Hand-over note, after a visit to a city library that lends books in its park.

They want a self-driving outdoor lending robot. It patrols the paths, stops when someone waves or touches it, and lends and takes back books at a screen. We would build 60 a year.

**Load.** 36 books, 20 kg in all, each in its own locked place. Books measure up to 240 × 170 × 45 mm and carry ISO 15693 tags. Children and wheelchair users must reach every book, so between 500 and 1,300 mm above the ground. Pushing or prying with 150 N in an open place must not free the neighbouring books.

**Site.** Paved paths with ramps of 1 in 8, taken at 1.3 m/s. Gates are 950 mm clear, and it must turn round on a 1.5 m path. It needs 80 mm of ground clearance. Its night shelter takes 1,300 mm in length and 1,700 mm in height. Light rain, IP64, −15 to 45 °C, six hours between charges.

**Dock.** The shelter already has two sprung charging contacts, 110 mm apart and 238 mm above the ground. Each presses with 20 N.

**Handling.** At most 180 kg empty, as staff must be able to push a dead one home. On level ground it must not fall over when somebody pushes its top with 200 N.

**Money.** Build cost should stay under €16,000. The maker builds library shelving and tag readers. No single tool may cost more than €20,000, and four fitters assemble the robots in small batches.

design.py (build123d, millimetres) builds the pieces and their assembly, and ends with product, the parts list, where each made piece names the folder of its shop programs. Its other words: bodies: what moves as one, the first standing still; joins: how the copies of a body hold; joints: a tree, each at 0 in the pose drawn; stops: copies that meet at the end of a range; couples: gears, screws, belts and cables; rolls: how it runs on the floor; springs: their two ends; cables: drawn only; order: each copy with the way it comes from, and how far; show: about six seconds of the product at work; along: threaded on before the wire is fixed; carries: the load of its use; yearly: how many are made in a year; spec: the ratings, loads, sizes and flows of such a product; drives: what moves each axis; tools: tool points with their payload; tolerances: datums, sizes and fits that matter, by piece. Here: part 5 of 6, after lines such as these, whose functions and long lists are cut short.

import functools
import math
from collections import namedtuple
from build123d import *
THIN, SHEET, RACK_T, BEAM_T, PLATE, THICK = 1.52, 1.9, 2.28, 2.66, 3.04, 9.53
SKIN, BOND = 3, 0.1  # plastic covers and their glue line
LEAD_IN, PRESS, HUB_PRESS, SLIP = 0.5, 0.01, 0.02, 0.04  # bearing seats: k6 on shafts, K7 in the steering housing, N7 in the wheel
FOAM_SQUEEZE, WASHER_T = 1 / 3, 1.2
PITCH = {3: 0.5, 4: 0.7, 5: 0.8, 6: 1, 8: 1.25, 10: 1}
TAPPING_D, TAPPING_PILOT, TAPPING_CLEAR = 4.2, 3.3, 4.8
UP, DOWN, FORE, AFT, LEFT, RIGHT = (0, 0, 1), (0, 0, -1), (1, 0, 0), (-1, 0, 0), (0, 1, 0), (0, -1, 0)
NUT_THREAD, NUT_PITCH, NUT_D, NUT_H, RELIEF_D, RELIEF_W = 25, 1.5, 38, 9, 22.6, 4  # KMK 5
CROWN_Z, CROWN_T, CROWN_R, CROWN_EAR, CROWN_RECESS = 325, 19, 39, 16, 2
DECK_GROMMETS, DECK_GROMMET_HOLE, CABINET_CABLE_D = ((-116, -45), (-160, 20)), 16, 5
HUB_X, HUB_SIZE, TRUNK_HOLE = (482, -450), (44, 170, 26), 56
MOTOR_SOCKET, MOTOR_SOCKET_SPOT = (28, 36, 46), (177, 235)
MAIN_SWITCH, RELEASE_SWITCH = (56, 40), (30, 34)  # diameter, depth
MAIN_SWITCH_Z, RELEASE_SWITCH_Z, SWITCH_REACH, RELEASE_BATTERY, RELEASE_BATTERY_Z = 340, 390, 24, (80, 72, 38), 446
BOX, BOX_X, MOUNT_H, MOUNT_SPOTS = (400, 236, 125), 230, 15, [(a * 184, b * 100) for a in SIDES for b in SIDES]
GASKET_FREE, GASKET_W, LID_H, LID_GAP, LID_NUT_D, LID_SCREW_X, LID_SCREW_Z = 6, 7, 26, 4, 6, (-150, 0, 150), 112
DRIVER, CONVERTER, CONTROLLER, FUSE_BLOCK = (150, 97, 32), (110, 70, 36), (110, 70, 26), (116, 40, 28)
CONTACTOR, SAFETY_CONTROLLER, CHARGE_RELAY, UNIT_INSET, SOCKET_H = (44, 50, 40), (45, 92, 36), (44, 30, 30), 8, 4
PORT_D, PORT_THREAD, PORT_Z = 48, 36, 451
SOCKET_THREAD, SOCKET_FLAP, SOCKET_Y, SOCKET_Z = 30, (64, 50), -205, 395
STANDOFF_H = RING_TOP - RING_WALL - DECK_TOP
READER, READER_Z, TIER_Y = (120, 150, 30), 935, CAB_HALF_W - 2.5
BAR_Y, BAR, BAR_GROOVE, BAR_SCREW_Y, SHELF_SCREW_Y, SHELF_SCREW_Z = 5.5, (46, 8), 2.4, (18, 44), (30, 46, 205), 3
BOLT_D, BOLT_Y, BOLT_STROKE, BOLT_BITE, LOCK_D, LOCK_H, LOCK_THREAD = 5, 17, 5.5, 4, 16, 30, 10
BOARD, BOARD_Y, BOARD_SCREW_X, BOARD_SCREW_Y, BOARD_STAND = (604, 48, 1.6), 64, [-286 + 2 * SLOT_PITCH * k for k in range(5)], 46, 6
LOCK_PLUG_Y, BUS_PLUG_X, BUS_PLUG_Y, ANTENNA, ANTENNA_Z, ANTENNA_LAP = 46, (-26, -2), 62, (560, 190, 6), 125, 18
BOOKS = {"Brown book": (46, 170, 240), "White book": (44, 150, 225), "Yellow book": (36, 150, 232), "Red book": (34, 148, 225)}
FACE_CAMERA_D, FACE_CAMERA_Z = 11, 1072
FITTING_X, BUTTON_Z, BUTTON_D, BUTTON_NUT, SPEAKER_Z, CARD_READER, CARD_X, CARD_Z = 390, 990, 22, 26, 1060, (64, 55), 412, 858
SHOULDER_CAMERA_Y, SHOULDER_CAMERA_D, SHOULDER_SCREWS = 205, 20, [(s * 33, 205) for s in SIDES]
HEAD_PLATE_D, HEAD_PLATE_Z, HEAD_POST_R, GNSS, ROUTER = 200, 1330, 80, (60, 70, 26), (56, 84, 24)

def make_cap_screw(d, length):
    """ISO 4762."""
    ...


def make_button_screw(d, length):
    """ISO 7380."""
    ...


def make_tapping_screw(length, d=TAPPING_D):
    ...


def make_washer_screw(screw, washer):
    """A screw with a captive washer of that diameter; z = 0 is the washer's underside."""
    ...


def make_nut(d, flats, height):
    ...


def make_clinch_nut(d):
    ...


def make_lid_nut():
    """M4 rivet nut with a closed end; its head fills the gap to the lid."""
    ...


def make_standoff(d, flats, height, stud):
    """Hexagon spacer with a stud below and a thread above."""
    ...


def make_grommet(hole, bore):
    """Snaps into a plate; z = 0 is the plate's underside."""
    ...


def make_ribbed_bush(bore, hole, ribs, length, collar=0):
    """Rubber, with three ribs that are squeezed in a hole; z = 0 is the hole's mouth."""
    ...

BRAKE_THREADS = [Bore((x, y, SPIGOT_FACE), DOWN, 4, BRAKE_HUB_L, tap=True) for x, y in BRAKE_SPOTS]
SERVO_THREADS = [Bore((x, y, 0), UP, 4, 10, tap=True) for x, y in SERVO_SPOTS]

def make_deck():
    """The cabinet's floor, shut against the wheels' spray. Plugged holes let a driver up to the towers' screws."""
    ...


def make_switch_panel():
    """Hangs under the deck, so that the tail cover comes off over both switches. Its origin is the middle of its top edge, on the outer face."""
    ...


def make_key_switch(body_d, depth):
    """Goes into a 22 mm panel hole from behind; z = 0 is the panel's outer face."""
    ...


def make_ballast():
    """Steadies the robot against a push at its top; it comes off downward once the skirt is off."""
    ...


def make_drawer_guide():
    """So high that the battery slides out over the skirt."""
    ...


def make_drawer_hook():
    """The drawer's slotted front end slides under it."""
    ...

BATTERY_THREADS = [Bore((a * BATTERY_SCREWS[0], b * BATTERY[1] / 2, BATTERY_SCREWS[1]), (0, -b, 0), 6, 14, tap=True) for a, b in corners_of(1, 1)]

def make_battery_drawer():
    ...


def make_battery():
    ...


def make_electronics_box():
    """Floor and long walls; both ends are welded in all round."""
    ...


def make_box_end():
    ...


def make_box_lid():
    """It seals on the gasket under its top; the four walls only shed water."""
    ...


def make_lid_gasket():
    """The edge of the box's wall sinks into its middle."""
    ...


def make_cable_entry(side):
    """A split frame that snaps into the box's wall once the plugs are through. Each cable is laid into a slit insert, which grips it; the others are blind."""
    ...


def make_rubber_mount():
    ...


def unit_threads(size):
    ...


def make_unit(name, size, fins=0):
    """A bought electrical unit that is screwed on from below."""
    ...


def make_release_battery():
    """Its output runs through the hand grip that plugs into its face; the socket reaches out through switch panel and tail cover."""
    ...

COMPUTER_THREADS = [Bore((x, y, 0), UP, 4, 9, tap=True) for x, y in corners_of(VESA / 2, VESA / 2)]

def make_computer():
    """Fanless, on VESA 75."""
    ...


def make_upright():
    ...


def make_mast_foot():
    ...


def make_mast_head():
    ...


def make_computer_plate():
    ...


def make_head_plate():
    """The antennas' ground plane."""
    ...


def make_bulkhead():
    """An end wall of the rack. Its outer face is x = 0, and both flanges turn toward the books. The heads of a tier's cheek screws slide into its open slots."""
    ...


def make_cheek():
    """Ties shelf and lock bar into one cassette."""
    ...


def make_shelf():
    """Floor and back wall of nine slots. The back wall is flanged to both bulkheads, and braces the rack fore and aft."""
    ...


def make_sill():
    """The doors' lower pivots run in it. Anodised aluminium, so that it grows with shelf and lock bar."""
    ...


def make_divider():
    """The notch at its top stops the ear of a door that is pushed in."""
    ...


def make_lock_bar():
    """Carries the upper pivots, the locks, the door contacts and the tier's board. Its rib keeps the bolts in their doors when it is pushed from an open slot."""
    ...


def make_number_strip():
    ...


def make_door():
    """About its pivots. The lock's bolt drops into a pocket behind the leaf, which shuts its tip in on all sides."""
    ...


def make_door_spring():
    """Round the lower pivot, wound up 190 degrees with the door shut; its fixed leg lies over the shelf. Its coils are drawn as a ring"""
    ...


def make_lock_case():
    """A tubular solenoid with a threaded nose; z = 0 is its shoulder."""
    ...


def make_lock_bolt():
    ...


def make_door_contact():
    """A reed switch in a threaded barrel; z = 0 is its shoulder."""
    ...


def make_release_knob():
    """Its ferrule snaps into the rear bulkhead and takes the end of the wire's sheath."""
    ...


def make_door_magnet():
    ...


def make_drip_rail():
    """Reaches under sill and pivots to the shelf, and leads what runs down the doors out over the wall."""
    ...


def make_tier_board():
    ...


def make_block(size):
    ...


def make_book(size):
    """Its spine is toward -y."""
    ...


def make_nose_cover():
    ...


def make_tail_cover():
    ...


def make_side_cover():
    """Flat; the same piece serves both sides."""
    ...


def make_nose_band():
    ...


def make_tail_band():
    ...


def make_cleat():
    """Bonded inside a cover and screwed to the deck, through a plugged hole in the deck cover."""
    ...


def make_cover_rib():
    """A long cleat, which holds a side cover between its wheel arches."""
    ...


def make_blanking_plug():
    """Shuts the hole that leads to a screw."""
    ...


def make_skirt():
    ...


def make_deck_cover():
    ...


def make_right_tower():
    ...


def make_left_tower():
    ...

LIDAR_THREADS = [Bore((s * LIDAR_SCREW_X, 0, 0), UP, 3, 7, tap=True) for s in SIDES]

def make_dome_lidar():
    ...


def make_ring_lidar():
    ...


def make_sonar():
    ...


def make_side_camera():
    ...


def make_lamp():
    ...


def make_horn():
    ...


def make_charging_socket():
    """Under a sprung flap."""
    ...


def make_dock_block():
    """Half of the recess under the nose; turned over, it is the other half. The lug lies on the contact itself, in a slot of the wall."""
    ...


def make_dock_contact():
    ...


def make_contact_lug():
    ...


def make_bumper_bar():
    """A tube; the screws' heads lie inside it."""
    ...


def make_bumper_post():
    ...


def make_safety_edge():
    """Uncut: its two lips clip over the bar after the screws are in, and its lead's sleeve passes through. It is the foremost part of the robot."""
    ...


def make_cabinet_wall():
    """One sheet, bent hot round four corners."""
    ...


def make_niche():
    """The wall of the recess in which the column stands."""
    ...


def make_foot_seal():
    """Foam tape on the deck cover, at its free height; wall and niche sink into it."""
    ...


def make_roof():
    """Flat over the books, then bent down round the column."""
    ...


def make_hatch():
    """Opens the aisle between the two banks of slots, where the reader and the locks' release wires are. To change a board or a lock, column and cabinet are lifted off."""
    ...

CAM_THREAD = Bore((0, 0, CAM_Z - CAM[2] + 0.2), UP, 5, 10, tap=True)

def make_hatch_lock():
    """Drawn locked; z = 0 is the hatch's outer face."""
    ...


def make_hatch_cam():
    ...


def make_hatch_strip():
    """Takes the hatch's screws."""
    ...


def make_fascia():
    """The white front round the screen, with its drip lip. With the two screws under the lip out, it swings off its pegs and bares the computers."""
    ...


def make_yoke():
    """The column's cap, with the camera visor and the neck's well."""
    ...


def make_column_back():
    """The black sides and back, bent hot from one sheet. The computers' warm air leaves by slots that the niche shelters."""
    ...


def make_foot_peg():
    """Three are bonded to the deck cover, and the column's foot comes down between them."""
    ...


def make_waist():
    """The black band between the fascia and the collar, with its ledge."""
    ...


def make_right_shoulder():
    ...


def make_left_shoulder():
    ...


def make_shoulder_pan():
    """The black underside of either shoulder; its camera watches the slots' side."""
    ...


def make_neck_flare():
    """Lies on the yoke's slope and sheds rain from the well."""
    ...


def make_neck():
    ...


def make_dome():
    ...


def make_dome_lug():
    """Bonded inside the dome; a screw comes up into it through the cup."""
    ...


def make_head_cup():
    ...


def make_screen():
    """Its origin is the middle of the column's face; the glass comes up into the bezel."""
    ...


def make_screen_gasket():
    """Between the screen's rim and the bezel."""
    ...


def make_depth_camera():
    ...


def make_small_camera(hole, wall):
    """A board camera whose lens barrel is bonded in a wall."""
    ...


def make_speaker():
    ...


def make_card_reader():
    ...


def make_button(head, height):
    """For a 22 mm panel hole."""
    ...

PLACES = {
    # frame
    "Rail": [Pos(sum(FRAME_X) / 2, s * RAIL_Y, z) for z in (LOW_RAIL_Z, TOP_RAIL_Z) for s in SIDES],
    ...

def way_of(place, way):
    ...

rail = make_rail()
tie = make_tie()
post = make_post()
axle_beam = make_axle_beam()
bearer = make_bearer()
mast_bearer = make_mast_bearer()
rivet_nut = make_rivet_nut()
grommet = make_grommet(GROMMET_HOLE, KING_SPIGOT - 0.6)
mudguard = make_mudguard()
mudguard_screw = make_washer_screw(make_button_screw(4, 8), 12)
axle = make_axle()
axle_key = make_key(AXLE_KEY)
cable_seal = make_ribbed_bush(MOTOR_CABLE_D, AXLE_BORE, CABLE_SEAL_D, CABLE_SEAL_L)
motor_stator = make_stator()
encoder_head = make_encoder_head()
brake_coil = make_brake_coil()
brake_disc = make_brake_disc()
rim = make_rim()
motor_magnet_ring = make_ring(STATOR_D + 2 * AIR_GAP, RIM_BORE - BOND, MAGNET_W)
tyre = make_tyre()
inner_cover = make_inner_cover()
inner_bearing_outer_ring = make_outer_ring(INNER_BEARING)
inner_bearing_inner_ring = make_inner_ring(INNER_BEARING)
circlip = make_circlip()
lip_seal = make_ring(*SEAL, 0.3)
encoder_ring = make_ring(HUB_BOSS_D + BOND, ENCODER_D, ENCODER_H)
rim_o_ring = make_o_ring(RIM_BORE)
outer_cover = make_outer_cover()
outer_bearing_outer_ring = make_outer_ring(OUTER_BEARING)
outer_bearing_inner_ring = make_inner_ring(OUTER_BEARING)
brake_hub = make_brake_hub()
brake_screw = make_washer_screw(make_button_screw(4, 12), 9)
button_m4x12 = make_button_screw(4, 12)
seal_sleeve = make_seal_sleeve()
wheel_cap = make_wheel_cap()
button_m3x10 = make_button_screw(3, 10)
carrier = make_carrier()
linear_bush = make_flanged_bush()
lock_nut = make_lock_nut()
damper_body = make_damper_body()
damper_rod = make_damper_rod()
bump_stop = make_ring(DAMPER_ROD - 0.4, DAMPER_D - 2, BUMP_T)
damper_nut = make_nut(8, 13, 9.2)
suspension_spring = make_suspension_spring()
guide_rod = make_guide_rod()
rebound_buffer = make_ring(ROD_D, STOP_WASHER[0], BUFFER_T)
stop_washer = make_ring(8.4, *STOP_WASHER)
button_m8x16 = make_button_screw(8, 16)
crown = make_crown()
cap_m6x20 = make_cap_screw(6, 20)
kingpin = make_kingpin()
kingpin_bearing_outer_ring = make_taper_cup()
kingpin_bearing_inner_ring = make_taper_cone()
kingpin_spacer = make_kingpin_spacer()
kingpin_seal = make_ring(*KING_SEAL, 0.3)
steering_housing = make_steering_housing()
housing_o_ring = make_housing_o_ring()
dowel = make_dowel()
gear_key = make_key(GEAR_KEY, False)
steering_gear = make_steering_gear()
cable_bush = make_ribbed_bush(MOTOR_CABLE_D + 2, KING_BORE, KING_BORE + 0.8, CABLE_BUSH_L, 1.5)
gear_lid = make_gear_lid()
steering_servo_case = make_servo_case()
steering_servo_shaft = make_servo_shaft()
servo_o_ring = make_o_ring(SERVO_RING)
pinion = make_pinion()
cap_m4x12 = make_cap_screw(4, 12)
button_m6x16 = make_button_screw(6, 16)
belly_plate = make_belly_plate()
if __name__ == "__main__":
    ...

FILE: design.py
    ballast = make_ballast()
    button_m5x20 = make_button_screw(5, 20)
    button_m6x12 = make_button_screw(6, 12)
    mount_nut = make_clinch_nut(5)
    drawer_guide = make_drawer_guide()
    drawer_hook = make_drawer_hook()
    rubber_mount = make_rubber_mount()
    electronics_box = make_electronics_box()
    box_end = make_box_end()
    lid_nut = make_lid_nut()
    mount_screw = make_washer_screw(make_button_screw(5, 10), 13)
    wheel_driver = make_unit("Wheel driver", DRIVER, 8)
    converter = make_unit("Converter", CONVERTER, 6)
    chassis_controller = make_unit("Chassis controller", CONTROLLER)
    fuse_block = make_unit("Fuse block", FUSE_BLOCK)
    contactor = make_unit("Contactor", CONTACTOR)
    safety_controller = make_unit("Safety controller", SAFETY_CONTROLLER)
    charge_relay = make_unit("Charge relay", CHARGE_RELAY)
    unit_screw = make_washer_screw(make_button_screw(4, 10), 9)
    right_cable_entry = make_cable_entry(-1)
    left_cable_entry = make_cable_entry(1)
    box_lid = make_box_lid()
    lid_gasket = make_lid_gasket()
    button_m4x10 = make_button_screw(4, 10)
    contact_lug = make_contact_lug()
    terminal_screw = make_washer_screw(make_button_screw(4, 8), 9)
    battery_drawer = make_battery_drawer()
    battery = make_battery()
    deck = make_deck()
    sensor_hub = make_unit("Sensor hub", HUB_SIZE)
    motor_socket = make_unit("Motor socket", MOTOR_SOCKET)
    deck_standoff = make_standoff(5, 8, STANDOFF_H, 6)
    deck_grommet = make_grommet(DECK_GROMMET_HOLE, CABINET_CABLE_D)
    switch_panel = make_switch_panel()
    mast_foot = make_mast_foot()
    upright = make_upright()
    mast_head = make_mast_head()
    trunk_grommet = make_ribbed_bush(TRUNK_HOLE - 8, TRUNK_HOLE, TRUNK_HOLE + 1.2, 9, 4)
    cap_m6x25 = make_cap_screw(6, 25)
    computer_plate = make_computer_plate()
    computer = make_computer()
    skirt = make_skirt()
    skirt_screw = make_washer_screw(make_button_screw(6, 16), 18)
    bumper_post = make_bumper_post()
    bumper_bar = make_bumper_bar()
    safety_edge = make_safety_edge()
    cap_m6x80 = make_cap_screw(6, 80)
    side_cover = make_side_cover()
    nose_cover = make_nose_cover()
    tail_cover = make_tail_cover()
    nose_band = make_nose_band()
    tail_band = make_tail_band()
    cleat = make_cleat()
    cover_rib = make_cover_rib()
    tapping_16 = make_tapping_screw(16)
    ultrasonic_sensor = make_sonar()
    side_camera = make_side_camera()
    camera_nut = make_nut(PORT_THREAD, 42, 5)
    lamp = make_lamp()
    horn = make_horn()
    charging_socket = make_charging_socket()
    socket_nut = make_nut(SOCKET_THREAD, 36, 5)
    dock_block = make_dock_block()
    dock_contact = make_dock_contact()
    deck_cover = make_deck_cover()
    button_m5x12 = make_button_screw(5, 12)
    main_switch = make_key_switch(*MAIN_SWITCH)
    brake_release_switch = make_key_switch(*RELEASE_SWITCH)
    release_battery = make_release_battery()
    blanking_plug = make_blanking_plug()
    foot_seal = make_foot_seal()
    foot_peg = make_foot_peg()
    right_tower = make_right_tower()
    left_tower = make_left_tower()
    tapping_13 = make_tapping_screw(13)
    dome_lidar = make_dome_lidar()
    ring_lidar = make_ring_lidar()
    bulkhead = make_bulkhead()
    rfid_reader = make_unit("RFID reader", READER)
    release_knob = make_release_knob()
    shelf = make_shelf()
    sill = make_sill()
    sill_nut = make_clinch_nut(3)
    shelf_nut = make_clinch_nut(4)
    button_m3x16 = make_button_screw(3, 16)
    rfid_antenna = make_block(ANTENNA)
    divider = make_divider()
    door_spring = make_door_spring()
    door = make_door()
    door_magnet = make_door_magnet()
    lock_bar = make_lock_bar()
    lock_solenoid = make_lock_case()
    lock_bolt = make_lock_bolt()
    door_contact = make_door_contact()
    board_standoff = make_standoff(3, 5.5, BOARD_STAND, 6)
    tier_board = make_tier_board()
    button_m3x6 = make_button_screw(3, 6)
    number_strip = make_number_strip()
    cheek = make_cheek()
    button_m4x8 = make_button_screw(4, 8)
    brown_book = make_book(BOOKS["Brown book"])
    white_book = make_book(BOOKS["White book"])
    yellow_book = make_book(BOOKS["Yellow book"])
    red_book = make_book(BOOKS["Red book"])
    cabinet_wall = make_cabinet_wall()
    drip_rail = make_drip_rail()
    niche = make_niche()
    roof = make_roof()
    hatch_strip = make_hatch_strip()
    hatch = make_hatch()
    hatch_lock = make_hatch_lock()
    hatch_cam = make_hatch_cam()
    cam_screw = make_washer_screw(make_button_screw(5, 10), 15)
    column_back = make_column_back()
    fascia = make_fascia()
    yoke = make_yoke()
    waist = make_waist()
    touch_screen = make_screen()
    screen_gasket = make_screen_gasket()
    tapping_9_5 = make_tapping_screw(9.5, 2.9)
    face_camera = make_small_camera(FACE_CAMERA_D, SKIN)
    depth_camera = make_depth_camera()
    speaker = make_speaker()
    card_reader = make_card_reader()
    power_button = make_button(28, 3)
    emergency_stop_button = make_button(40, 28)
    button_nut = make_nut(BUTTON_D, BUTTON_NUT, 4)
    right_shoulder = make_right_shoulder()
    left_shoulder = make_left_shoulder()
    shoulder_pan = make_shoulder_pan()
    shoulder_camera = make_small_camera(SHOULDER_CAMERA_D, 4)
    neck = make_neck()
    neck_flare = make_neck_flare()
    head_cup = make_head_cup()
    neck_screw = make_washer_screw(make_cap_screw(5, 90), 15)
    head_plate = make_head_plate()
    satellite_receiver = make_unit("Satellite receiver", GNSS)
    router = make_unit("Router", ROUTER)
    dome = make_dome()
    dome_lug = make_dome_lug()
    assembly = Compound(children=[
        *[place * rail for place in PLACES["Rail"]],  # Rail
        *[place * tie for place in PLACES["Tie"]],  # Tie
        *[place * post for place in PLACES["Post"]],  # Post
        *[place * axle_beam for place in PLACES["Axle beam"]],  # Axle beam

        *[place * bearer for place in PLACES["Bearer"]],  # Bearer
        *[place * mast_bearer for place in PLACES["Mast bearer"]],  # Mast bearer
        *[place * rivet_nut for place in PLACES["Rivet nut"]],  # Rivet nut
        *[place * grommet for place in PLACES["Grommet"]],  # Grommet
        *[place * mudguard for place in PLACES["Mudguard"]],  # Mudguard
        *[place * mudguard_screw for place in PLACES["Mudguard screw"]],  # Mudguard screw
        *[place * axle for place in PLACES["Axle"]],  # Axle
        *[place * axle_key for place in PLACES["Axle key"]],  # Axle key
        *[place * cable_seal for place in PLACES["Cable seal"]],  # Cable seal
        *[place * motor_stator for place in PLACES["Motor stator"]],  # Motor stator
        *[place * encoder_head for place in PLACES["Encoder head"]],  # Encoder head
        *[place * brake_coil for place in PLACES["Brake coil"]],  # Brake coil
        *[place * brake_disc for place in PLACES["Brake disc"]],  # Brake disc
        *[place * rim for place in PLACES["Rim"]],  # Rim
        *[place * motor_magnet_ring for place in PLACES["Motor magnet ring"]],  # Motor magnet ring
        *[place * tyre for place in PLACES["Tyre"]],  # Tyre
        *[place * inner_cover for place in PLACES["Inner cover"]],  # Inner cover
        *[place * inner_bearing_outer_ring for place in PLACES["Inner bearing outer ring"]],  # Inner bearing outer ring
        *[place * inner_bearing_inner_ring for place in PLACES["Inner bearing inner ring"]],  # Inner bearing inner ring
        *[place * circlip for place in PLACES["Circlip"]],  # Circlip
        *[place * lip_seal for place in PLACES["Lip seal"]],  # Lip seal
        *[place * encoder_ring for place in PLACES["Encoder ring"]],  # Encoder ring
        *[place * rim_o_ring for place in PLACES["Rim O-ring"]],  # Rim O-ring
        *[place * outer_cover for place in PLACES["Outer cover"]],  # Outer cover
        *[place * outer_bearing_outer_ring for place in PLACES["Outer bearing outer ring"]],  # Outer bearing outer ring
        *[place * outer_bearing_inner_ring for place in PLACES["Outer bearing inner ring"]],  # Outer bearing inner ring
        *[place * brake_hub for place in PLACES["Brake hub"]],  # Brake hub
        *[place * brake_screw for place in PLACES["Brake screw, thread lock"]],  # Brake screw, thread lock
        *[place * button_m4x12 for place in PLACES["Cover screw, thread lock"]],  # Cover screw, thread lock
        *[place * seal_sleeve for place in PLACES["Seal sleeve"]],  # Seal sleeve
        *[place * wheel_cap for place in PLACES["Wheel cap"]],  # Wheel cap
        *[place * button_m3x10 for place in PLACES["Wheel cap screw"]],  # Wheel cap screw
        *[place * carrier for place in PLACES["Carrier"]],  # Carrier
        *[place * linear_bush for place in PLACES["Linear bush"]],  # Linear bush
        *[place * lock_nut for place in PLACES["Axle nut"]],  # Axle nut
        *[place * damper_body for place in PLACES["Damper body"]],  # Damper body
        *[place * damper_rod for place in PLACES["Damper rod"]],  # Damper rod
        *[place * bump_stop for place in PLACES["Bump stop"]],  # Bump stop
        *[place * damper_nut for place in PLACES["Damper nut"]],  # Damper nut
        *[place * suspension_spring for place in PLACES["Suspension spring"]],  # Suspension spring
        *[place * guide_rod for place in PLACES["Guide rod"]],  # Guide rod
        *[place * rebound_buffer for place in PLACES["Rebound buffer"]],  # Rebound buffer
        *[place * stop_washer for place in PLACES["Stop washer"]],  # Stop washer
        *[place * button_m8x16 for place in PLACES["Rod screw, thread lock"]],  # Rod screw, thread lock
        *[place * crown for place in PLACES["Crown"]],  # Crown
        *[place * cap_m6x20 for place in PLACES["Crown screw, thread lock"]],  # Crown screw, thread lock
        *[place * kingpin for place in PLACES["Kingpin"]],  # Kingpin
        *[place * kingpin_bearing_outer_ring for place in PLACES["Kingpin bearing outer ring"]],  # Kingpin bearing outer ring
        *[place * kingpin_bearing_inner_ring for place in PLACES["Kingpin bearing inner ring"]],  # Kingpin bearing inner ring
        *[place * kingpin_spacer for place in PLACES["Kingpin spacer"]],  # Kingpin spacer
        *[place * kingpin_seal for place in PLACES["Kingpin seal"]],  # Kingpin seal
        *[place * steering_housing for place in PLACES["Steering housing"]],  # Steering housing
        *[place * housing_o_ring for place in PLACES["Housing O-ring"]],  # Housing O-ring
        *[place * dowel for place in PLACES["Dowel"]],  # Dowel
        *[place * gear_key for place in PLACES["Gear key"]],  # Gear key
        *[place * steering_gear for place in PLACES["Steering gear"]],  # Steering gear
        *[place * lock_nut for place in PLACES["Kingpin nut"]],  # Kingpin nut
        *[place * cable_bush for place in PLACES["Cable bush"]],  # Cable bush
        *[place * gear_lid for place in PLACES["Gear lid"]],  # Gear lid
        *[place * button_m4x10 for place in PLACES["Gear lid screw, thread lock"]],  # Gear lid screw, thread lock
        *[place * steering_servo_case for place in PLACES["Steering servo case"]],  # Steering servo case
        *[place * steering_servo_shaft for place in PLACES["Steering servo shaft"]],  # Steering servo shaft
        *[place * servo_o_ring for place in PLACES["Servo O-ring"]],  # Servo O-ring
        *[place * pinion for place in PLACES["Pinion"]],  # Pinion
        *[place * cap_m4x12 for place in PLACES["Servo screw, thread lock"]],  # Servo screw, thread lock
        *[place * button_m6x16 for place in PLACES["Housing screw, thread lock"]],  # Housing screw, thread lock
        *[place * belly_plate for place in PLACES["Belly plate"]],  # Belly plate
        *[place * button_m6x12 for place in PLACES["Belly screw"]],  # Belly screw
        *[place * mount_nut for place in PLACES["Mount nut"]],  # Mount nut
        *[place * ballast for place in PLACES["Ballast"]],  # Ballast
        *[place * button_m5x20 for place in PLACES["Ballast screw"]],  # Ballast screw
        *[place * drawer_guide for place in PLACES["Drawer guide"]],  # Drawer guide
        *[place * button_m6x12 for place in PLACES["Guide screw"]],  # Guide screw
        *[place * drawer_hook for place in PLACES["Drawer hook"]],  # Drawer hook
        *[place * button_m6x16 for place in PLACES["Hook screw"]],  # Hook screw
        *[place * rubber_mount for place in PLACES["Rubber mount"]],  # Rubber mount
        *[place * electronics_box for place in PLACES["Electronics box"]],  # Electronics box
        *[place * box_end for place in PLACES["Box end"]],  # Box end
        *[place * lid_nut for place in PLACES["Lid nut"]],  # Lid nut
        *[place * mount_screw for place in PLACES["Mount screw"]],  # Mount screw
        *[place * wheel_driver for place in PLACES["Wheel driver"]],  # Wheel driver
        *[place * converter for place in PLACES["Converter"]],  # Converter
        *[place * chassis_controller for place in PLACES["Chassis controller"]],  # Chassis controller
        *[place * fuse_block for place in PLACES["Fuse block"]],  # Fuse block
        *[place * contactor for place in PLACES["Contactor"]],  # Contactor
        *[place * safety_controller for place in PLACES["Safety controller"]],  # Safety controller
        *[place * charge_relay for place in PLACES["Charge relay"]],  # Charge relay
        *[place * unit_screw for place in PLACES["Unit screw"]],  # Unit screw
        *[place * right_cable_entry for place in PLACES["Right cable entry"]],  # Right cable entry
        *[place * left_cable_entry for place in PLACES["Left cable entry"]],  # Left cable entry
        *[place * box_lid for place in PLACES["Box lid"]],  # Box lid
        *[place * lid_gasket for place in PLACES["Lid gasket"]],  # Lid gasket
        *[place * button_m4x10 for place in PLACES["Lid screw"]],  # Lid screw
        *[place * battery_drawer for place in PLACES["Battery drawer"]],  # Battery drawer
        *[place * battery for place in PLACES["Battery"]],  # Battery
        *[place * button_m6x12 for place in PLACES["Battery screw"]],  # Battery screw
        *[place * button_m6x12 for place in PLACES["Drawer screw"]],  # Drawer screw
        *[place * deck for place in PLACES["Deck"]],  # Deck
        *[place * button_m6x16 for place in PLACES["Deck screw"]],  # Deck screw
        *[place * sensor_hub for place in PLACES["Sensor hub"]],  # Sensor hub
        *[place * motor_socket for place in PLACES["Motor socket"]],  # Motor socket
        *[place * button_m4x10 for place in PLACES["Hub screw"]],  # Hub screw
        *[place * mount_nut for place in PLACES["Deck nut"]],  # Deck nut
        *[place * deck_standoff for place in PLACES["Deck standoff"]],  # Deck standoff
        *[place * deck_grommet for place in PLACES["Deck grommet"]],  # Deck grommet
        *[place * switch_panel for place in PLACES["Switch panel"]],  # Switch panel
        *[place * mount_nut for place in PLACES["Panel nut"]],  # Panel nut
        *[place * button_m5x12 for place in PLACES["Panel screw"]],  # Panel screw
        *[place * main_switch for place in PLACES["Main switch"]],  # Main switch
        *[place * brake_release_switch for place in PLACES["Brake release switch"]],  # Brake release switch
        *[place * release_battery for place in PLACES["Release battery"]],  # Release battery
        *[place * button_m4x8 for place in PLACES["Release battery screw"]],  # Release battery screw
        *[place * mast_foot for place in PLACES["Mast foot"]],  # Mast foot
        *[place * upright for place in PLACES["Upright"]],  # Upright
        *[place * mast_head for place in PLACES["Mast head"]],  # Mast head
        *[place * trunk_grommet for place in PLACES["Trunk grommet"]],  # Trunk grommet
        *[place * cap_m6x25 for place in PLACES["Mast screw"]],  # Mast screw
        *[place * computer_plate for place in PLACES["Computer plate"]],  # Computer plate
        *[place * computer for place in PLACES["Computer"]],  # Computer
        *[place * button_m4x10 for place in PLACES["Computer screw"]],  # Computer screw
        *[place * button_m6x12 for place in PLACES["Computer plate screw"]],  # Computer plate screw
        *[place * skirt for place in PLACES["Skirt"]],  # Skirt
        *[place * skirt_screw for place in PLACES["Skirt screw"]],  # Skirt screw
        *[place * bumper_post for place in PLACES["Bumper post"]],  # Bumper post
        *[place * bumper_bar for place in PLACES["Bumper bar"]],  # Bumper bar
        *[place * safety_edge for place in PLACES["Safety edge"]],  # Safety edge
        *[place * cap_m6x80 for place in PLACES["Bumper screw"]],  # Bumper screw
        *[place * side_cover for place in PLACES["Side cover"]],  # Side cover
        *[place * nose_cover for place in PLACES["Nose cover"]],  # Nose cover
        *[place * tail_cover for place in PLACES["Tail cover"]],  # Tail cover
        *[place * nose_band for place in PLACES["Nose band"]],  # Nose band
        *[place * tail_band for place in PLACES["Tail band"]],  # Tail band
        *[place * cleat for place in PLACES["Cleat"]],  # Cleat
        *[place * cover_rib for place in PLACES["Cover rib"]],  # Cover rib
        *[place * tapping_16 for place in PLACES["Cleat screw"]],  # Cleat screw
        *[place * ultrasonic_sensor for place in PLACES["Ultrasonic sensor"]],  # Ultrasonic sensor
        *[place * side_camera for place in PLACES["Side camera"]],  # Side camera
        *[place * camera_nut for place in PLACES["Camera nut"]],  # Camera nut
        *[place * lamp for place in PLACES["Headlamp"]],  # Headlamp
        *[place * lamp for place in PLACES["Tail lamp"]],  # Tail lamp
        *[place * horn for place in PLACES["Horn"]],  # Horn
        *[place * charging_socket for place in PLACES["Charging socket"]],  # Charging socket
        *[place * socket_nut for place in PLACES["Socket nut"]],  # Socket nut
        *[place * dock_block for place in PLACES["Dock block"]],  # Dock block
        *[place * dock_contact for place in PLACES["Dock contact"]],  # Dock contact
        *[place * button_m4x10 for place in PLACES["Contact screw"]],  # Contact screw
        *[place * contact_lug for place in PLACES["Contact lug"]],  # Contact lug
        *[place * terminal_screw for place in PLACES["Terminal screw"]],  # Terminal screw
        *[place * deck_cover for place in PLACES["Deck cover"]],  # Deck cover
        *[place * button_m5x12 for place in PLACES["Deck cover screw"]],  # Deck cover screw
        *[place * blanking_plug for place in PLACES["Blanking plug"]],  # Blanking plug
        *[place * blanking_plug for place in PLACES["Deck plug"]],  # Deck plug
        *[place * foot_seal for place in PLACES["Foot seal"]],  # Foot seal
        *[place * foot_peg for place in PLACES["Foot peg"]],  # Foot peg
        *[place * right_tower for place in PLACES["Right tower"]],  # Right tower
        *[place * left_tower for place in PLACES["Left tower"]],  # Left tower
        *[place * tapping_13 for place in PLACES["Tower screw"]],  # Tower screw
        *[place * dome_lidar for place in PLACES["Dome lidar"]],  # Dome lidar
        *[place * ring_lidar for place in PLACES["Ring lidar"]],  # Ring lidar
        *[place * button_m3x10 for place in PLACES["Lidar screw"]],  # Lidar screw
        *[place * bulkhead for place in PLACES["Bulkhead"]],  # Bulkhead
        *[place * button_m6x16 for place in PLACES["Bulkhead screw"]],  # Bulkhead screw
        *[place * mount_nut for place in PLACES["Roof nut"]],  # Roof nut
        *[place * rfid_reader for place in PLACES["RFID reader"]],  # RFID reader
        *[place * button_m4x10 for place in PLACES["Reader screw"]],  # Reader screw
        *[place * release_knob for place in PLACES["Release knob"]],  # Release knob
        *[place * shelf for place in PLACES["Shelf"]],  # Shelf
        *[place * sill for place in PLACES["Sill"]],  # Sill
        *[place * sill_nut for place in PLACES["Sill nut"]],  # Sill nut
        *[place * shelf_nut for place in PLACES["Shelf nut"]],  # Shelf nut
        *[place * button_m3x16 for place in PLACES["Sill screw"]],  # Sill screw
        *[place * rfid_antenna for place in PLACES["RFID antenna"]],  # RFID antenna
        *[place * divider for place in PLACES["Divider"]],  # Divider
        *[place * door_spring for place in PLACES["Door spring"]],  # Door spring
        *[place * door for place in PLACES["Door"]],  # Door
        *[place * door_magnet for place in PLACES["Door magnet"]],  # Door magnet
        *[place * lock_bar for place in PLACES["Lock bar"]],  # Lock bar
        *[place * lock_solenoid for place in PLACES["Lock solenoid"]],  # Lock solenoid
        *[place * lock_bolt for place in PLACES["Lock bolt"]],  # Lock bolt
        *[place * door_contact for place in PLACES["Door contact"]],  # Door contact
        *[place * board_standoff for place in PLACES["Board standoff"]],  # Board standoff
        *[place * tier_board for place in PLACES["Tier board"]],  # Tier board
        *[place * button_m3x6 for place in PLACES["Board screw"]],  # Board screw
        *[place * number_strip for place in PLACES["Number strip"]],  # Number strip
        *[place * cheek for place in PLACES["Cheek"]],  # Cheek
        *[place * button_m4x8 for place in PLACES["Cheek screw"]],  # Cheek screw
        *[place * button_m4x10 for place in PLACES["Lock bar screw"]],  # Lock bar screw
        *[place * button_m4x10 for place in PLACES["Shelf screw"]],  # Shelf screw
        *[place * brown_book for place in PLACES["Brown book"]],  # Brown book
        *[place * white_book for place in PLACES["White book"]],  # White book
        *[place * yellow_book for place in PLACES["Yellow book"]],  # Yellow book
        *[place * red_book for place in PLACES["Red book"]],  # Red book
        *[place * cabinet_wall for place in PLACES["Cabinet wall"]],  # Cabinet wall
        *[place * drip_rail for place in PLACES["Drip rail"]],  # Drip rail
        *[place * niche for place in PLACES["Niche"]],  # Niche
        *[place * roof for place in PLACES["Roof"]],  # Roof
        *[place * mount_screw for place in PLACES["Roof screw"]],  # Roof screw
        *[place * hatch_strip for place in PLACES["Hatch strip"]],  # Hatch strip
        *[place * hatch for place in PLACES["Hatch"]],  # Hatch
        *[place * tapping_16 for place in PLACES["Hatch screw"]],  # Hatch screw
        *[place * hatch_lock for place in PLACES["Hatch lock"]],  # Hatch lock
        *[place * hatch_cam for place in PLACES["Hatch cam"]],  # Hatch cam
        *[place * cam_screw for place in PLACES["Cam screw"]],  # Cam screw
        *[place * column_back for place in PLACES["Column back"]],  # Column back
        *[place * fascia for place in PLACES["Fascia"]],  # Fascia
        *[place * yoke for place in PLACES["Yoke"]],  # Yoke
        *[place * waist for place in PLACES["Waist"]],  # Waist
        *[place * touch_screen for place in PLACES["Touch screen"]],  # Touch screen
        *[place * screen_gasket for place in PLACES["Screen gasket"]],  # Screen gasket
        *[place * tapping_13 for place in PLACES["Fascia screw"]],  # Fascia screw
        *[place * tapping_9_5 for place in PLACES["Screen screw"]],  # Screen screw
        *[place * face_camera for place in PLACES["Face camera"]],  # Face camera
        *[place * depth_camera for place in PLACES["Depth camera"]],  # Depth camera
        *[place * speaker for place in PLACES["Speaker"]],  # Speaker
        *[place * card_reader for place in PLACES["Card reader"]],  # Card reader
        *[place * power_button for place in PLACES["Power button"]],  # Power button
        *[place * emergency_stop_button for place in PLACES["Emergency stop button"]],  # Emergency stop button
        *[place * button_nut for place in PLACES["Button nut"]],  # Button nut
        *[place * right_shoulder for place in PLACES["Right shoulder"]],  # Right shoulder
        *[place * left_shoulder for place in PLACES["Left shoulder"]],  # Left shoulder
        *[place * shoulder_pan for place in PLACES["Shoulder pan"]],  # Shoulder pan
        *[place * shoulder_camera for place in PLACES["Shoulder camera"]],  # Shoulder camera
        *[place * tapping_16 for place in PLACES["Pan screw"]],  # Pan screw
        *[place * neck for place in PLACES["Neck"]],  # Neck
        *[place * neck_flare for place in PLACES["Neck flare"]],  # Neck flare
        *[place * head_cup for place in PLACES["Head cup"]],  # Head cup
        *[place * neck_screw for place in PLACES["Neck screw"]],  # Neck screw
        *[place * head_plate for place in PLACES["Head plate"]],  # Head plate
        *[place * satellite_receiver for place in PLACES["Satellite receiver"]],  # Satellite receiver
        *[place * router for place in PLACES["Router"]],  # Router
        *[place * button_m4x10 for place in PLACES["Head unit screw"]],  # Head unit screw
        *[place * tapping_13 for place in PLACES["Head plate screw"]],  # Head plate screw
        *[place * dome for place in PLACES["Dome"]],  # Dome
        *[place * dome_lug for place in PLACES["Dome lug"]],  # Dome lug
        *[place * tapping_16 for place in PLACES["Dome screw"]],  # Dome screw
    ])


# ================================================================ pieces
STEEL, ALLOY_STEEL, BAR_ALLOY, SHEET_ALLOY = "mild steel S235", "alloy steel 42CrMo4", "aluminium 6061-T6", "aluminium 5052-H32"
WHITE, WHITE_PAINT, BLACK, BLACK_PAINT, DARK_ANODISED = "#f1f1ee plastic", "#f1f1ee paint", "#111214 plastic", "#111214 paint", "#141518 anodised"
MOTOR = "frameless outer-rotor motor 48 V 250 W, 12 N m, 35 N m peak, with Hall sensors"
BRAKE, ENCODER = "spring-applied brake 24 V 14 W, 120 across, 32 N m", "magnetic ring encoder 5 V, 4096 counts"
SERVO = "servo gearmotor 48 V 40 W, planetary 100:1, 9 N m, turned back by 3 N m at most, with absolute encoder and driver, IP65"
DAMPER, TAPER_BEARING = "oil damper 22 x 36 stroke", "taper roller bearing 32005 X, 25 x 47 x 15"
LOCK = "tubular solenoid lock 12 V 6 W, spring-extended bolt, with bolt switch and sheathed release wire"


def made(folder, material, finish):
    return {"folder": folder, "material": material, "finish": finish}


def stock(name):
    return {"bought": name, "finish": "stainless steel"} if name.startswith(("ISO", "TAPPING")) else {"bought": name}


def bought(name, finish, grams, material=None, **more):
    return {"bought": name, "finish": finish, "grams": grams, **({"material": material} if material else {}), **more}


def thread(male, d, start, end, pitch=None):
    return {"male": male, "d": d, "pitch": pitch or PITCH[d], "from": [0, 0, start], "to": [0, 0, end]}


def tapped(holes):
    return [{"male": False, "d": h.d, "pitch": PITCH[h.d], "from": list(h.at), "to": list(Vector(h.at) + Vector(h.along) * h.depth)} for h in holes]


def washer_screw(kind, d, length):
    grams = round(6.2e-3 * d * d * (length + 2.5 * d), 1)
    return bought(f"{kind}, M{d} x {length}", "stainless steel", grams, "stainless steel 304", threads=[thread(True, d, 0, WASHER_T - length)])


def unit(name, size, grams):
    return bought(name, "#2a2a2c paint", grams, threads=tapped(unit_threads(size)))


LOCK_NUT = bought("self-locking shaft nut KMK 5, M25 x 1.5", "zinc steel", 30, "steel", threads=[thread(False, NUT_THREAD, 0, NUT_H, NUT_PITCH)])
CABLE_ENTRY = bought("split cable entry frame IP65, 14 slit inserts, with vent", "grey rubber", 60, "TPE")
SEALING = "button head screw with a bonded EPDM sealing washer"
# The screws of motors, forks and steering go in with thread lock; the other machine screws carry a locking patch.
PIECES = {
    "Rail": made("rail", STEEL, BLACK_PAINT),
    "Tie": made("tie", STEEL, BLACK_PAINT),
    "Post": made("post", STEEL, BLACK_PAINT),
    "Axle beam": made("axle_beam", "structural steel S355", BLACK_PAINT),
    "Bearer": made("bearer", STEEL, BLACK_PAINT),
    "Mast bearer": made("mast_bearer", STEEL, BLACK_PAINT),
    "Rivet nut": bought("rivet nut M6, flush head", "zinc steel", 4, "steel", threads=[thread(False, 6, 0, -13)]),
    "Grommet": bought("sealing grommet 25 x 20", "black rubber", 2, "rubber NBR"),
    "Mudguard": made("mudguard", "ASA", BLACK),
    "Mudguard screw": washer_screw("button head screw with a large captive washer", 4, 8),
    "Axle": made("axle", ALLOY_STEEL, "zinc steel"),
    "Axle key": bought("parallel key DIN 6885 A 8 x 7 x 25", "steel", 10, "steel C45"),
    "Cable seal": bought("ribbed cable seal 8 x 12 x 16", "black rubber", 1, "rubber EPDM"),
    "Motor stator": bought(MOTOR, "copper", 2100),
    "Encoder head": bought(ENCODER, "black plastic", 15),
    "Brake coil": bought(BRAKE, "blackened steel", 1040),
    "Brake disc": bought(BRAKE, BLACK, 25),
    "Rim": made("rim", BAR_ALLOY, "aluminium"),
    "Motor magnet ring": bought(MOTOR, "steel", 860),
    "Tyre": made("tyre", "rubber NR", "black rubber"),
    "Inner cover": made("inner_cover", BAR_ALLOY, "aluminium"),
    "Inner bearing outer ring": stock("BEARING 6005"),
    "Inner bearing inner ring": stock("BEARING 6005"),
    "Circlip": bought("internal circlip DIN 472 47 x 1.75", "blackened steel", 6, "spring steel", flexible=True),
    "Lip seal": bought("radial shaft seal 30 x 42 x 6", "black rubber", 7, "rubber NBR"),
    "Encoder ring": bought(ENCODER, "black plastic", 30),
    "Rim O-ring": stock("ORING 188x1.5"),
    "Outer cover": made("outer_cover", BAR_ALLOY, "aluminium"),
    "Outer bearing outer ring": stock("BEARING 6004"),
    "Outer bearing inner ring": stock("BEARING 6004"),
    "Brake hub": bought(BRAKE, "steel", 130, threads=tapped(BRAKE_THREADS)),
    "Brake screw, thread lock": washer_screw(SEALING, 4, 12),
    "Cover screw, thread lock": stock("ISO7380 M4x12"),
    "Seal sleeve": made("seal_sleeve", "stainless steel 303", "stainless steel"),
    "Wheel cap": made("wheel_cap", "ASA", WHITE),
    "Wheel cap screw": stock("ISO7380 M3x10"),
    "Carrier": made("carrier", BAR_ALLOY, DARK_ANODISED),
    "Linear bush": bought("flanged plain bush 16 x 22 x 20, PTFE-lined, with wiper", "aluminium", 12),
    "Axle nut": LOCK_NUT,
    "Damper body": bought(DAMPER, "#2a2a2c paint", 140, threads=[thread(True, 8, 0, -12)]),
    "Damper rod": bought(DAMPER, "chrome", 45, threads=[thread(True, 8, CROWN_T + 11, CROWN_T - 4)]),
    "Bump stop": bought("rubber washer 10 x 20 x 6, 90 Shore A", "black rubber", 2, "rubber NBR"),
    "Damper nut": stock("ISO7040 M8"),
    "Suspension spring": made("suspension_spring", "spring steel", BLACK_PAINT),
    "Guide rod": made("guide_rod", "hardened shaft steel", "chrome"),
    "Rebound buffer": bought("rubber washer 16 x 24 x 3", "black rubber", 1, "rubber EPDM"),
    "Stop washer": bought("large washer ISO 7093 M8", "stainless steel", 6, "stainless steel 304"),
    "Rod screw, thread lock": stock("ISO7380 M8x16"),
    "Crown": made("crown", BAR_ALLOY, DARK_ANODISED),
    "Crown screw, thread lock": stock("ISO4762 M6x20"),
    "Kingpin": made("kingpin", ALLOY_STEEL, "zinc steel"),
    "Kingpin bearing outer ring": bought(TAPER_BEARING, "steel", 40, "bearing steel 100Cr6"),
    "Kingpin bearing inner ring": bought(TAPER_BEARING, "steel", 70, "bearing steel 100Cr6"),
    "Kingpin spacer": made("kingpin_spacer", "stainless steel 303", "stainless steel"),
    "Kingpin seal": bought("radial shaft seal 40 x 47 x 4", "black rubber", 4, "rubber NBR"),
    "Steering housing": made("steering_housing", BAR_ALLOY, DARK_ANODISED),
    "Housing O-ring": bought("O-ring 109 x 1.5", "black rubber", 1, "rubber NBR"),
    "Dowel": stock("ISO2338 5x16"),
    "Gear key": bought("parallel key DIN 6885 B 8 x 7 x 14", "steel", 6, "steel C45"),
    "Steering gear": made("steering_gear", ALLOY_STEEL, "nickel"),
    "Kingpin nut": LOCK_NUT,
    "Cable bush": bought("ribbed cable bush 10 x 14 x 20", "black rubber", 2, "TPE"),
    "Gear lid": made("gear_lid", SHEET_ALLOY, DARK_ANODISED),
    "Gear lid screw, thread lock": stock("ISO7380 M4x10"),
    "Steering servo case": bought(SERVO, "#2a2a2c paint", 780, threads=tapped(SERVO_THREADS)),
    "Steering servo shaft": bought(SERVO, "steel", 30),
    "Servo O-ring": stock("ORING 57x1.5"),
    "Pinion": made("pinion", ALLOY_STEEL, "nickel"),
    "Servo screw, thread lock": stock("ISO4762 M4x12"),
    "Housing screw, thread lock": stock("ISO7380 M6x16"),
    "Belly plate": made("belly_plate", SHEET_ALLOY, DARK_ANODISED),
    "Belly screw": stock("ISO7380 M6x12"),
    "Mount nut": stock("CLINCH M5"),
    "Ballast": made("ballast", STEEL, BLACK_PAINT),
    "Ballast screw": stock("ISO7380 M5x20"),
    "Drawer guide": made("drawer_guide", "aluminium 6063-T6", DARK_ANODISED),
    "Guide screw": stock("ISO7380 M6x12"),
    "Drawer hook": made("drawer_hook", "stainless steel 303", "stainless steel"),
    "Hook screw": stock("ISO7380 M6x16"),
    "Rubber mount": bought("rubber buffer 20 x 15, M5 stud and M5 thread", "black rubber", 14, threads=[thread(True, 5, 0, -6), thread(False, 5, MOUNT_H, MOUNT_H - 8)]),
    "Electronics box": made("electronics_box", SHEET_ALLOY, BLACK_PAINT),
    "Box end": made("box_end", SHEET_ALLOY, BLACK_PAINT),
    "Lid nut": bought("rivet nut M4, closed end, sealed, with spacer head", "stainless steel", 2, "stainless steel 304", threads=[thread(False, 4, LID_GAP, -11)]),
    "Mount screw": washer_screw(SEALING, 5, 10),
    "Wheel driver": unit("dual servo driver 48 V, 2 x 15 A, 30 A peak, CAN, safe torque off, separate brake feed", DRIVER, 430),
    "Converter": unit("DC converter 48 V to 24 V 240 W and 12 V 120 W", CONVERTER, 380),
    "Chassis controller": unit("vehicle controller 24 V 5 W, with inertial unit and watchdog", CONTROLLER, 180),
    "Fuse block": unit("fuse block 58 V 125 A with CAN terminals and self-resetting breakers: 2 x 40 A and 2 x 7.5 A switched; 10 A, 2 x 20 A", FUSE_BLOCK, 160),
    "Contactor": unit("DC contactor 48 V 100 A, coil 24 V", CONTACTOR, 180),
    "Safety controller": unit("safety controller 24 V: two two-channel stop inputs, two 8k2 edge inputs, doubled relay outputs 6 A", SAFETY_CONTROLLER, 230),
    "Charge relay": unit("two-pole DC relay 60 V 20 A, coil 24 V", CHARGE_RELAY, 60),
    "Unit screw": washer_screw(SEALING, 4, 10),
    "Right cable entry": CABLE_ENTRY,
    "Left cable entry": CABLE_ENTRY,
    "Box lid": made("box_lid", SHEET_ALLOY, DARK_ANODISED),
    "Lid gasket": made("lid_gasket", "foam", "black foam"),
    "Lid screw": stock("ISO7380 M4x10"),
    "Battery drawer": made("battery_drawer", SHEET_ALLOY, DARK_ANODISED),
    "Battery": bought("LiFePO4 battery 48 V 30 Ah, IP65, with 100 A terminal fuse, protection board, thermistor and heater", "#17181a paint", 13000, threads=tapped(BATTERY_THREADS)),
    "Battery screw": stock("ISO7380 M6x12"),
    "Drawer screw": stock("ISO7380 M6x12"),
    "Deck": made("deck", SHEET_ALLOY, "aluminium"),
    "Deck screw": stock("ISO7380 M6x16"),
    "Sensor hub": unit("sealed sensor and lamp hub 24 V, CAN", HUB_SIZE, 140),
    "Motor socket": unit("hybrid motor connector in a surface housing, 3 x 20 A and 12 signals, IP67", MOTOR_SOCKET, 45),
    "Hub screw": stock("ISO7380 M4x10"),
    "Deck nut": stock("CLINCH M5"),
    "Deck standoff": bought("hexagon spacer M5 x 42, male and female", "stainless steel", 16, "stainless steel 303", threads=[thread(True, 5, 0, -6), thread(False, 5, STANDOFF_H, STANDOFF_H - 12)]),
    "Deck grommet": bought("slit sealing grommet 16 x 5", "black rubber", 2, "rubber EPDM"),
    "Switch panel": made("switch_panel", SHEET_ALLOY, "aluminium"),
    "Panel nut": stock("CLINCH M5"),
    "Panel screw": stock("ISO7380 M5x12"),
    "Main switch": bought("battery main switch 60 V 150 A, removable key, IP67", BLACK, 160, threads=[thread(True, BUTTON_D, 8, -SHEET, 1)]),
    "Brake release switch": bought("key switch 22 mm, two changeover contacts 24 V 6 A, IP65", BLACK, 60, threads=[thread(True, BUTTON_D, 8, -SHEET, 1)]),
    "Release battery": unit("standby battery 24 V 1.1 Ah, LiFePO4, IP65, with charger, protection board, thermistor, 5 A fuse and a capped socket for a hand grip in its output", RELEASE_BATTERY, 390),
    "Release battery screw": stock("ISO7380 M4x8"),
    "Mast foot": made("mast_foot", SHEET_ALLOY, "aluminium"),
    "Upright": made("upright", BAR_ALLOY, "aluminium"),
    "Mast head": made("mast_head", SHEET_ALLOY, "aluminium"),
    "Trunk grommet": bought("ribbed open grommet 56 x 48", "black rubber", 9, "rubber EPDM"),
    "Mast screw": stock("ISO4762 M6x25"),
    "Computer plate": made("computer_plate", SHEET_ALLOY, "aluminium"),
    "Computer": bought("industrial computer 24 V 25 W, passively cooled, VESA 75", "#2a2a2c paint", 950, threads=tapped(COMPUTER_THREADS)),
    "Computer screw": stock("ISO7380 M4x10"),
    "Computer plate screw": stock("ISO7380 M6x12"),
    "Skirt": made("skirt", "ASA", BLACK),
    "Skirt screw": washer_screw("button head screw with a large captive washer", 6, 16),
    "Bumper post": made("bumper_post", "aluminium 6063-T6", DARK_ANODISED),
    "Bumper bar": made("bumper_bar", STEEL, BLACK_PAINT),
    "Safety edge": bought("clip-on safety edge 34 x 24, two-wire with 8k2 end resistor", "black rubber", 300, "rubber EPDM"),
    "Bumper screw": stock("ISO4762 M6x80"),
    "Side cover": made("side_cover", "ASA", WHITE),
    "Nose cover": made("nose_cover", "ASA", WHITE),
    "Tail cover": made("tail_cover", "ASA", WHITE),
    "Nose band": made("nose_band", "PC", BLACK),
    "Tail band": made("tail_band", "PC", BLACK),
    "Cleat": made("cleat", "ASA", WHITE),
    "Cleat screw": stock("TAPPING 4.2x16"),
    "Ultrasonic sensor": bought("twin ultrasonic range sensor 24 V, IP67", "#dcdcda plastic", 22),
    "Side camera": bought("wide-angle side camera, USB 5 V, IP67, panel mount", BLACK, 55, threads=[thread(True, PORT_THREAD, 0, -12, 1.5)]),
    "Camera nut": bought("panel nut M36 x 1.5", BLACK, 4, "PA6", threads=[thread(False, PORT_THREAD, 0, 5, 1.5)]),
    "Headlamp": bought("LED headlamp 24 V 3 W, IP67", "#c9cdd0 plastic", 60),
    "Tail lamp": bought("LED tail lamp 24 V 1 W, IP67", "#8c1712 plastic", 55),
    "Horn": bought("warning sounder 24 V 3 W, IP65", BLACK, 110),
    "Charging socket": bought("charging socket 58 V 15 A with cap, IP67, panel mount", WHITE, 45, threads=[thread(True, SOCKET_THREAD, 0, -12, 1.5)]),
    "Socket nut": bought("panel nut M30 x 1.5", BLACK, 3, "PA6", threads=[thread(False, SOCKET_THREAD, 0, 5, 1.5)]),
    "Dock block": made("dock_block", "ASA", BLACK),
    "Dock contact": made("dock_contact", "copper", "nickel"),
    "Contact screw": stock("ISO7380 M4x10"),
    "Contact lug": bought("angled ring lug M4, 4 mm2, tinned", "nickel", 2, "copper"),
    "Terminal screw": washer_screw("button head screw with a captive conical spring washer", 4, 8),
    "Deck cover": made("deck_cover", "ASA", WHITE),
    "Deck cover screw": stock("ISO7380 M5x12"),
    "Blanking plug": bought("blanking plug 10", WHITE, 0.3, "TPE"),
    "Deck plug": bought("blanking plug 10", WHITE, 0.3, "TPE"),
    "Foot seal": bought("self-adhesive closed-cell EPDM foam tape 5 x 3", "black foam", 8, "foam"),
    "Foot peg": made("foot_peg", "ASA", BLACK),
    "Right tower": made("right_tower", "ASA", BLACK),
    "Left tower": made("left_tower", "ASA", BLACK),
    "Tower screw": stock("TAPPING 4.2x13"),
    "Dome lidar": bought("hemispherical lidar 12 V 6 W, IP67", "#1c2430 plastic", 160, threads=tapped(LIDAR_THREADS)),
    "Ring lidar": bought("multi-line lidar 12 V 8 W, IP67", "#1d2f7a plastic", 280, threads=tapped(LIDAR_THREADS)),
    "Lidar screw": stock("ISO7380 M3x10"),
    "Bulkhead": made("bulkhead", SHEET_ALLOY, "aluminium"),
    "Bulkhead screw": stock("ISO7380 M6x16"),
    "Roof nut": stock("CLINCH M5"),
    "RFID reader": unit("four-port ISO 15693 RFID reader 12 V 8 W, RS-485", READER, 450),
    "Reader screw": stock("ISO7380 M4x10"),
    "Release knob": bought("pull knob with snap-in ferrule, for a 2 mm control cable", "#b3261e plastic", 1, "PA6"),
    "Shelf": made("shelf", SHEET_ALLOY, "#f1f1ee paint"),
    "Sill": made("sill", BAR_ALLOY, "aluminium"),
    "Sill nut": stock("CLINCH M3"),
    "Shelf nut": stock("CLINCH M4"),
    "Sill screw": stock("ISO7380 M3x16"),
    "RFID antenna": bought("shelf RFID antenna 13.56 MHz, ferrite backed, potted", "#e4e4e0 plastic", 380),
    "Divider": made("divider", "acrylic", "clear"),
    "Door spring": bought("torsion spring 0.7 x 7.5, 8 coils, 40 N mm at 190 degrees", "stainless steel", 0.7, "stainless spring steel 301", flexible=True),
    "Door": made("door", "PC", "clear"),
    "Door magnet": stock("MAGNET 4x2"),
    "Lock bar": made("lock_bar", BAR_ALLOY, "aluminium"),
    "Lock solenoid": bought(LOCK, "zinc steel", 28, threads=[thread(True, LOCK_THREAD, 0, LEAD_IN - BAR[1])]),
    "Lock bolt": bought(LOCK, "stainless steel", 6),
    "Door contact": bought("reed sensor M5, make contact, 30 V 0.5 A, IP67", "stainless steel", 3, threads=[thread(True, 5, 0, LEAD_IN - BAR[1])]),
    "Board standoff": bought("hexagon spacer M3 x 6, male and female", "nickel", 1, "brass C360", threads=[thread(True, 3, 0, -6), thread(False, 3, BOARD_STAND, 1)]),
    "Tier board": made("tier_board", "FR4", "green"),
    "Board screw": stock("ISO7380 M3x6"),
    "Number strip": made("number_strip", "acrylic", "#1492d6 plastic"),
    "Cheek": made("cheek", SHEET_ALLOY, "aluminium"),
    "Cheek screw": stock("ISO7380 M4x8"),
    "Lock bar screw": stock("ISO7380 M4x10"),
    "Shelf screw": stock("ISO7380 M4x10"),
    "Brown book": bought("book", "#94603a paint", 720, "card", prop=True),
    "White book": bought("book", "#e9e4d8 paint", 560, "card", prop=True),
    "Yellow book": bought("book", "#d2b070 paint", 480, "card", prop=True),
    "Red book": bought("book", "#b8432f paint", 440, "card", prop=True),
    "Cabinet wall": made("cabinet_wall", "ASA", WHITE),
    "Drip rail": bought("self-adhesive rubber angle profile 21 x 8, white", "#f1f1ee rubber", 35, "rubber EPDM"),
    "Niche": made("niche", "ASA", WHITE),
    "Roof": made("roof", "ASA", WHITE),
    "Roof screw": washer_screw(SEALING, 5, 10),
    "Hatch strip": made("hatch_strip", "ASA", WHITE),
    "Hatch": made("hatch", "ASA", WHITE),
    "Hatch screw": bought("security tapping screw 4.2 x 16, pan head", "stainless steel", 2, "stainless steel 304", threads=[thread(True, TAPPING_D, 0, -16, -1.4)]),
    "Hatch lock": bought("quarter-turn key lock M22, grip 18, IP65", "chrome", 50, threads=[thread(True, BUTTON_D, 0, -14, 1), *tapped([CAM_THREAD])]),
    "Hatch cam": bought("tongue 45 for a quarter-turn lock", "zinc steel", 22, "steel"),
    "Cam screw": washer_screw("button head screw with a large captive washer", 5, 10),
    "Column back": made("column_back", "ASA", BLACK),
    "Fascia": made("fascia", "ASA", WHITE_PAINT),
    "Yoke": made("yoke", "ASA", WHITE_PAINT),
    "Waist": made("waist", "ASA", BLACK_PAINT),
    "Touch screen": bought("14 inch touch screen 12 V 12 W, bonded glass, IP65 front", "#0b0d10 plastic", 950),
    "Screen gasket": made("screen_gasket", "foam", "black foam"),
    "Fascia screw": stock("TAPPING 4.2x13"),
    "Screen screw": stock("TAPPING 2.9x9.5"),
    "Face camera": bought("face camera with microphones, USB 5 V", BLACK, 14),
    "Depth camera": bought("stereo depth camera, USB 5 V 3 W", BLACK, 70),
    "Speaker": bought("waterproof speaker 4 ohm 5 W", BLACK, 65),
    "Card reader": bought("library card reader, USB 5 V", "#202226 plastic", 60),
    "Power button": bought("vandal-proof push button 22 mm, 24 V, IP65", "#202226 plastic", 30, threads=[thread(True, BUTTON_D, 0, -14, 1)]),
    "Emergency stop button": bought("emergency stop button 22 mm, two break contacts, IP65", "#c81e14 plastic", 45, threads=[thread(True, BUTTON_D, 0, -14, 1)]),
    "Button nut": bought("panel nut M22 x 1", BLACK, 3, "PA6", threads=[thread(False, BUTTON_D, 0, 4, 1)]),
    "Right shoulder": made("right_shoulder", "ASA", WHITE_PAINT),
    "Left shoulder": made("left_shoulder", "ASA", WHITE_PAINT),
    "Shoulder pan": made("shoulder_pan", "ASA", BLACK_PAINT),
    "Shoulder camera": bought("downward camera, USB 5 V", BLACK, 14),
    "Pan screw": stock("TAPPING 4.2x16"),
    "Neck": made("neck", BAR_ALLOY, DARK_ANODISED),
    "Neck flare": made("neck_flare", "ASA", WHITE_PAINT),
    "Head cup": made("head_cup", "ASA", WHITE_PAINT),
    "Neck screw": washer_screw("socket cap screw with a large captive conical spring washer", 5, 90),
    "Head plate": made("head_plate", SHEET_ALLOY, "aluminium"),

    "Satellite receiver": unit("RTK satellite receiver with antenna 12 V 2 W", GNSS, 120),
    "Router": unit("5G router with antennas 12 V 5 W", ROUTER, 140),
    "Head unit screw": stock("ISO7380 M4x10"),
    "Head plate screw": stock("TAPPING 4.2x13"),
    "Dome": made("dome", "PC", "#08090b plastic"),
    "Dome lug": made("dome_lug", "ASA", BLACK),
    "Dome screw": stock("TAPPING 4.2x16"),
    "Cover rib": made("cover_rib", "ASA", WHITE),
}


# ================================================================ copies by name
def every(*names, share=(0, 1)):
    """The copies of these pieces; with a share (k, n), the k-th of n equal lots of each."""
    k, lots = share
    return [f"{name}-{i + 1}" for name in names for i in range(k * len(PLACES[name]) // lots, (k + 1) * len(PLACES[name]) // lots)]


def place_of(copy):
    name, number = copy.rsplit("-", 1)
    return PLACES[name][int(number) - 1]


def joined(first, second, how):
    """Joins each copy of the first piece to the copy of the second that its lot belongs to."""
    ones, others = every(first), every(second)
    return [[copy, others[k * len(others) // len(ones)], how] for k, copy in enumerate(ones)]


def put(copies, travel, way=UP):
    """Steps for copies that come along a way of their own frame; those that come alike share a step."""
    lots = {}
    for copy in copies:
        lots.setdefault(tuple(way_of(place_of(copy), way)), []).append(copy)
    return [{"put": lot, "from": list(direction), "travel": travel} for direction, lot in lots.items()]


def group(name, first, *steps):
    return [{"group": name, "steps": [{"put": first}, *[step for lot in steps for step in lot]]}]


def bring(name, travel, way=UP, place=Location()):
    return [{"put": ["@" + name], "from": way_of(place, way), "travel": travel}]


# ================================================================ what moves
FORK_PIECES = ("Crown", "Crown screw, thread lock", "Guide rod", "Rod screw, thread lock", "Rebound buffer", "Stop washer", "Damper rod", "Bump stop", "Damper nut",
               "Suspension spring", "Kingpin", "Kingpin bearing inner ring", "Kingpin spacer", "Gear key", "Steering gear", "Kingpin nut", "Cable bush")
CARRIER_PIECES = ("Carrier", "Linear bush", "Damper body", "Axle", "Axle key", "Cable seal", "Axle nut", "Seal sleeve",
                  "Inner bearing inner ring", "Outer bearing inner ring", "Motor stator", "Encoder head", "Brake coil")
WHEEL_PIECES = ("Rim", "Tyre", "Motor magnet ring", "Inner cover", "Outer cover", "Cover screw, thread lock", "Inner bearing outer ring", "Outer bearing outer ring",
                "Circlip", "Lip seal", "Rim O-ring", "Encoder ring", "Brake disc", "Brake hub", "Brake screw, thread lock", "Wheel cap", "Wheel cap screw")
BODIES, JOINTS, STOPS, COUPLES, SPRINGS, DRIVES = {"frame": every("Deck")}, [], [], [], [], []
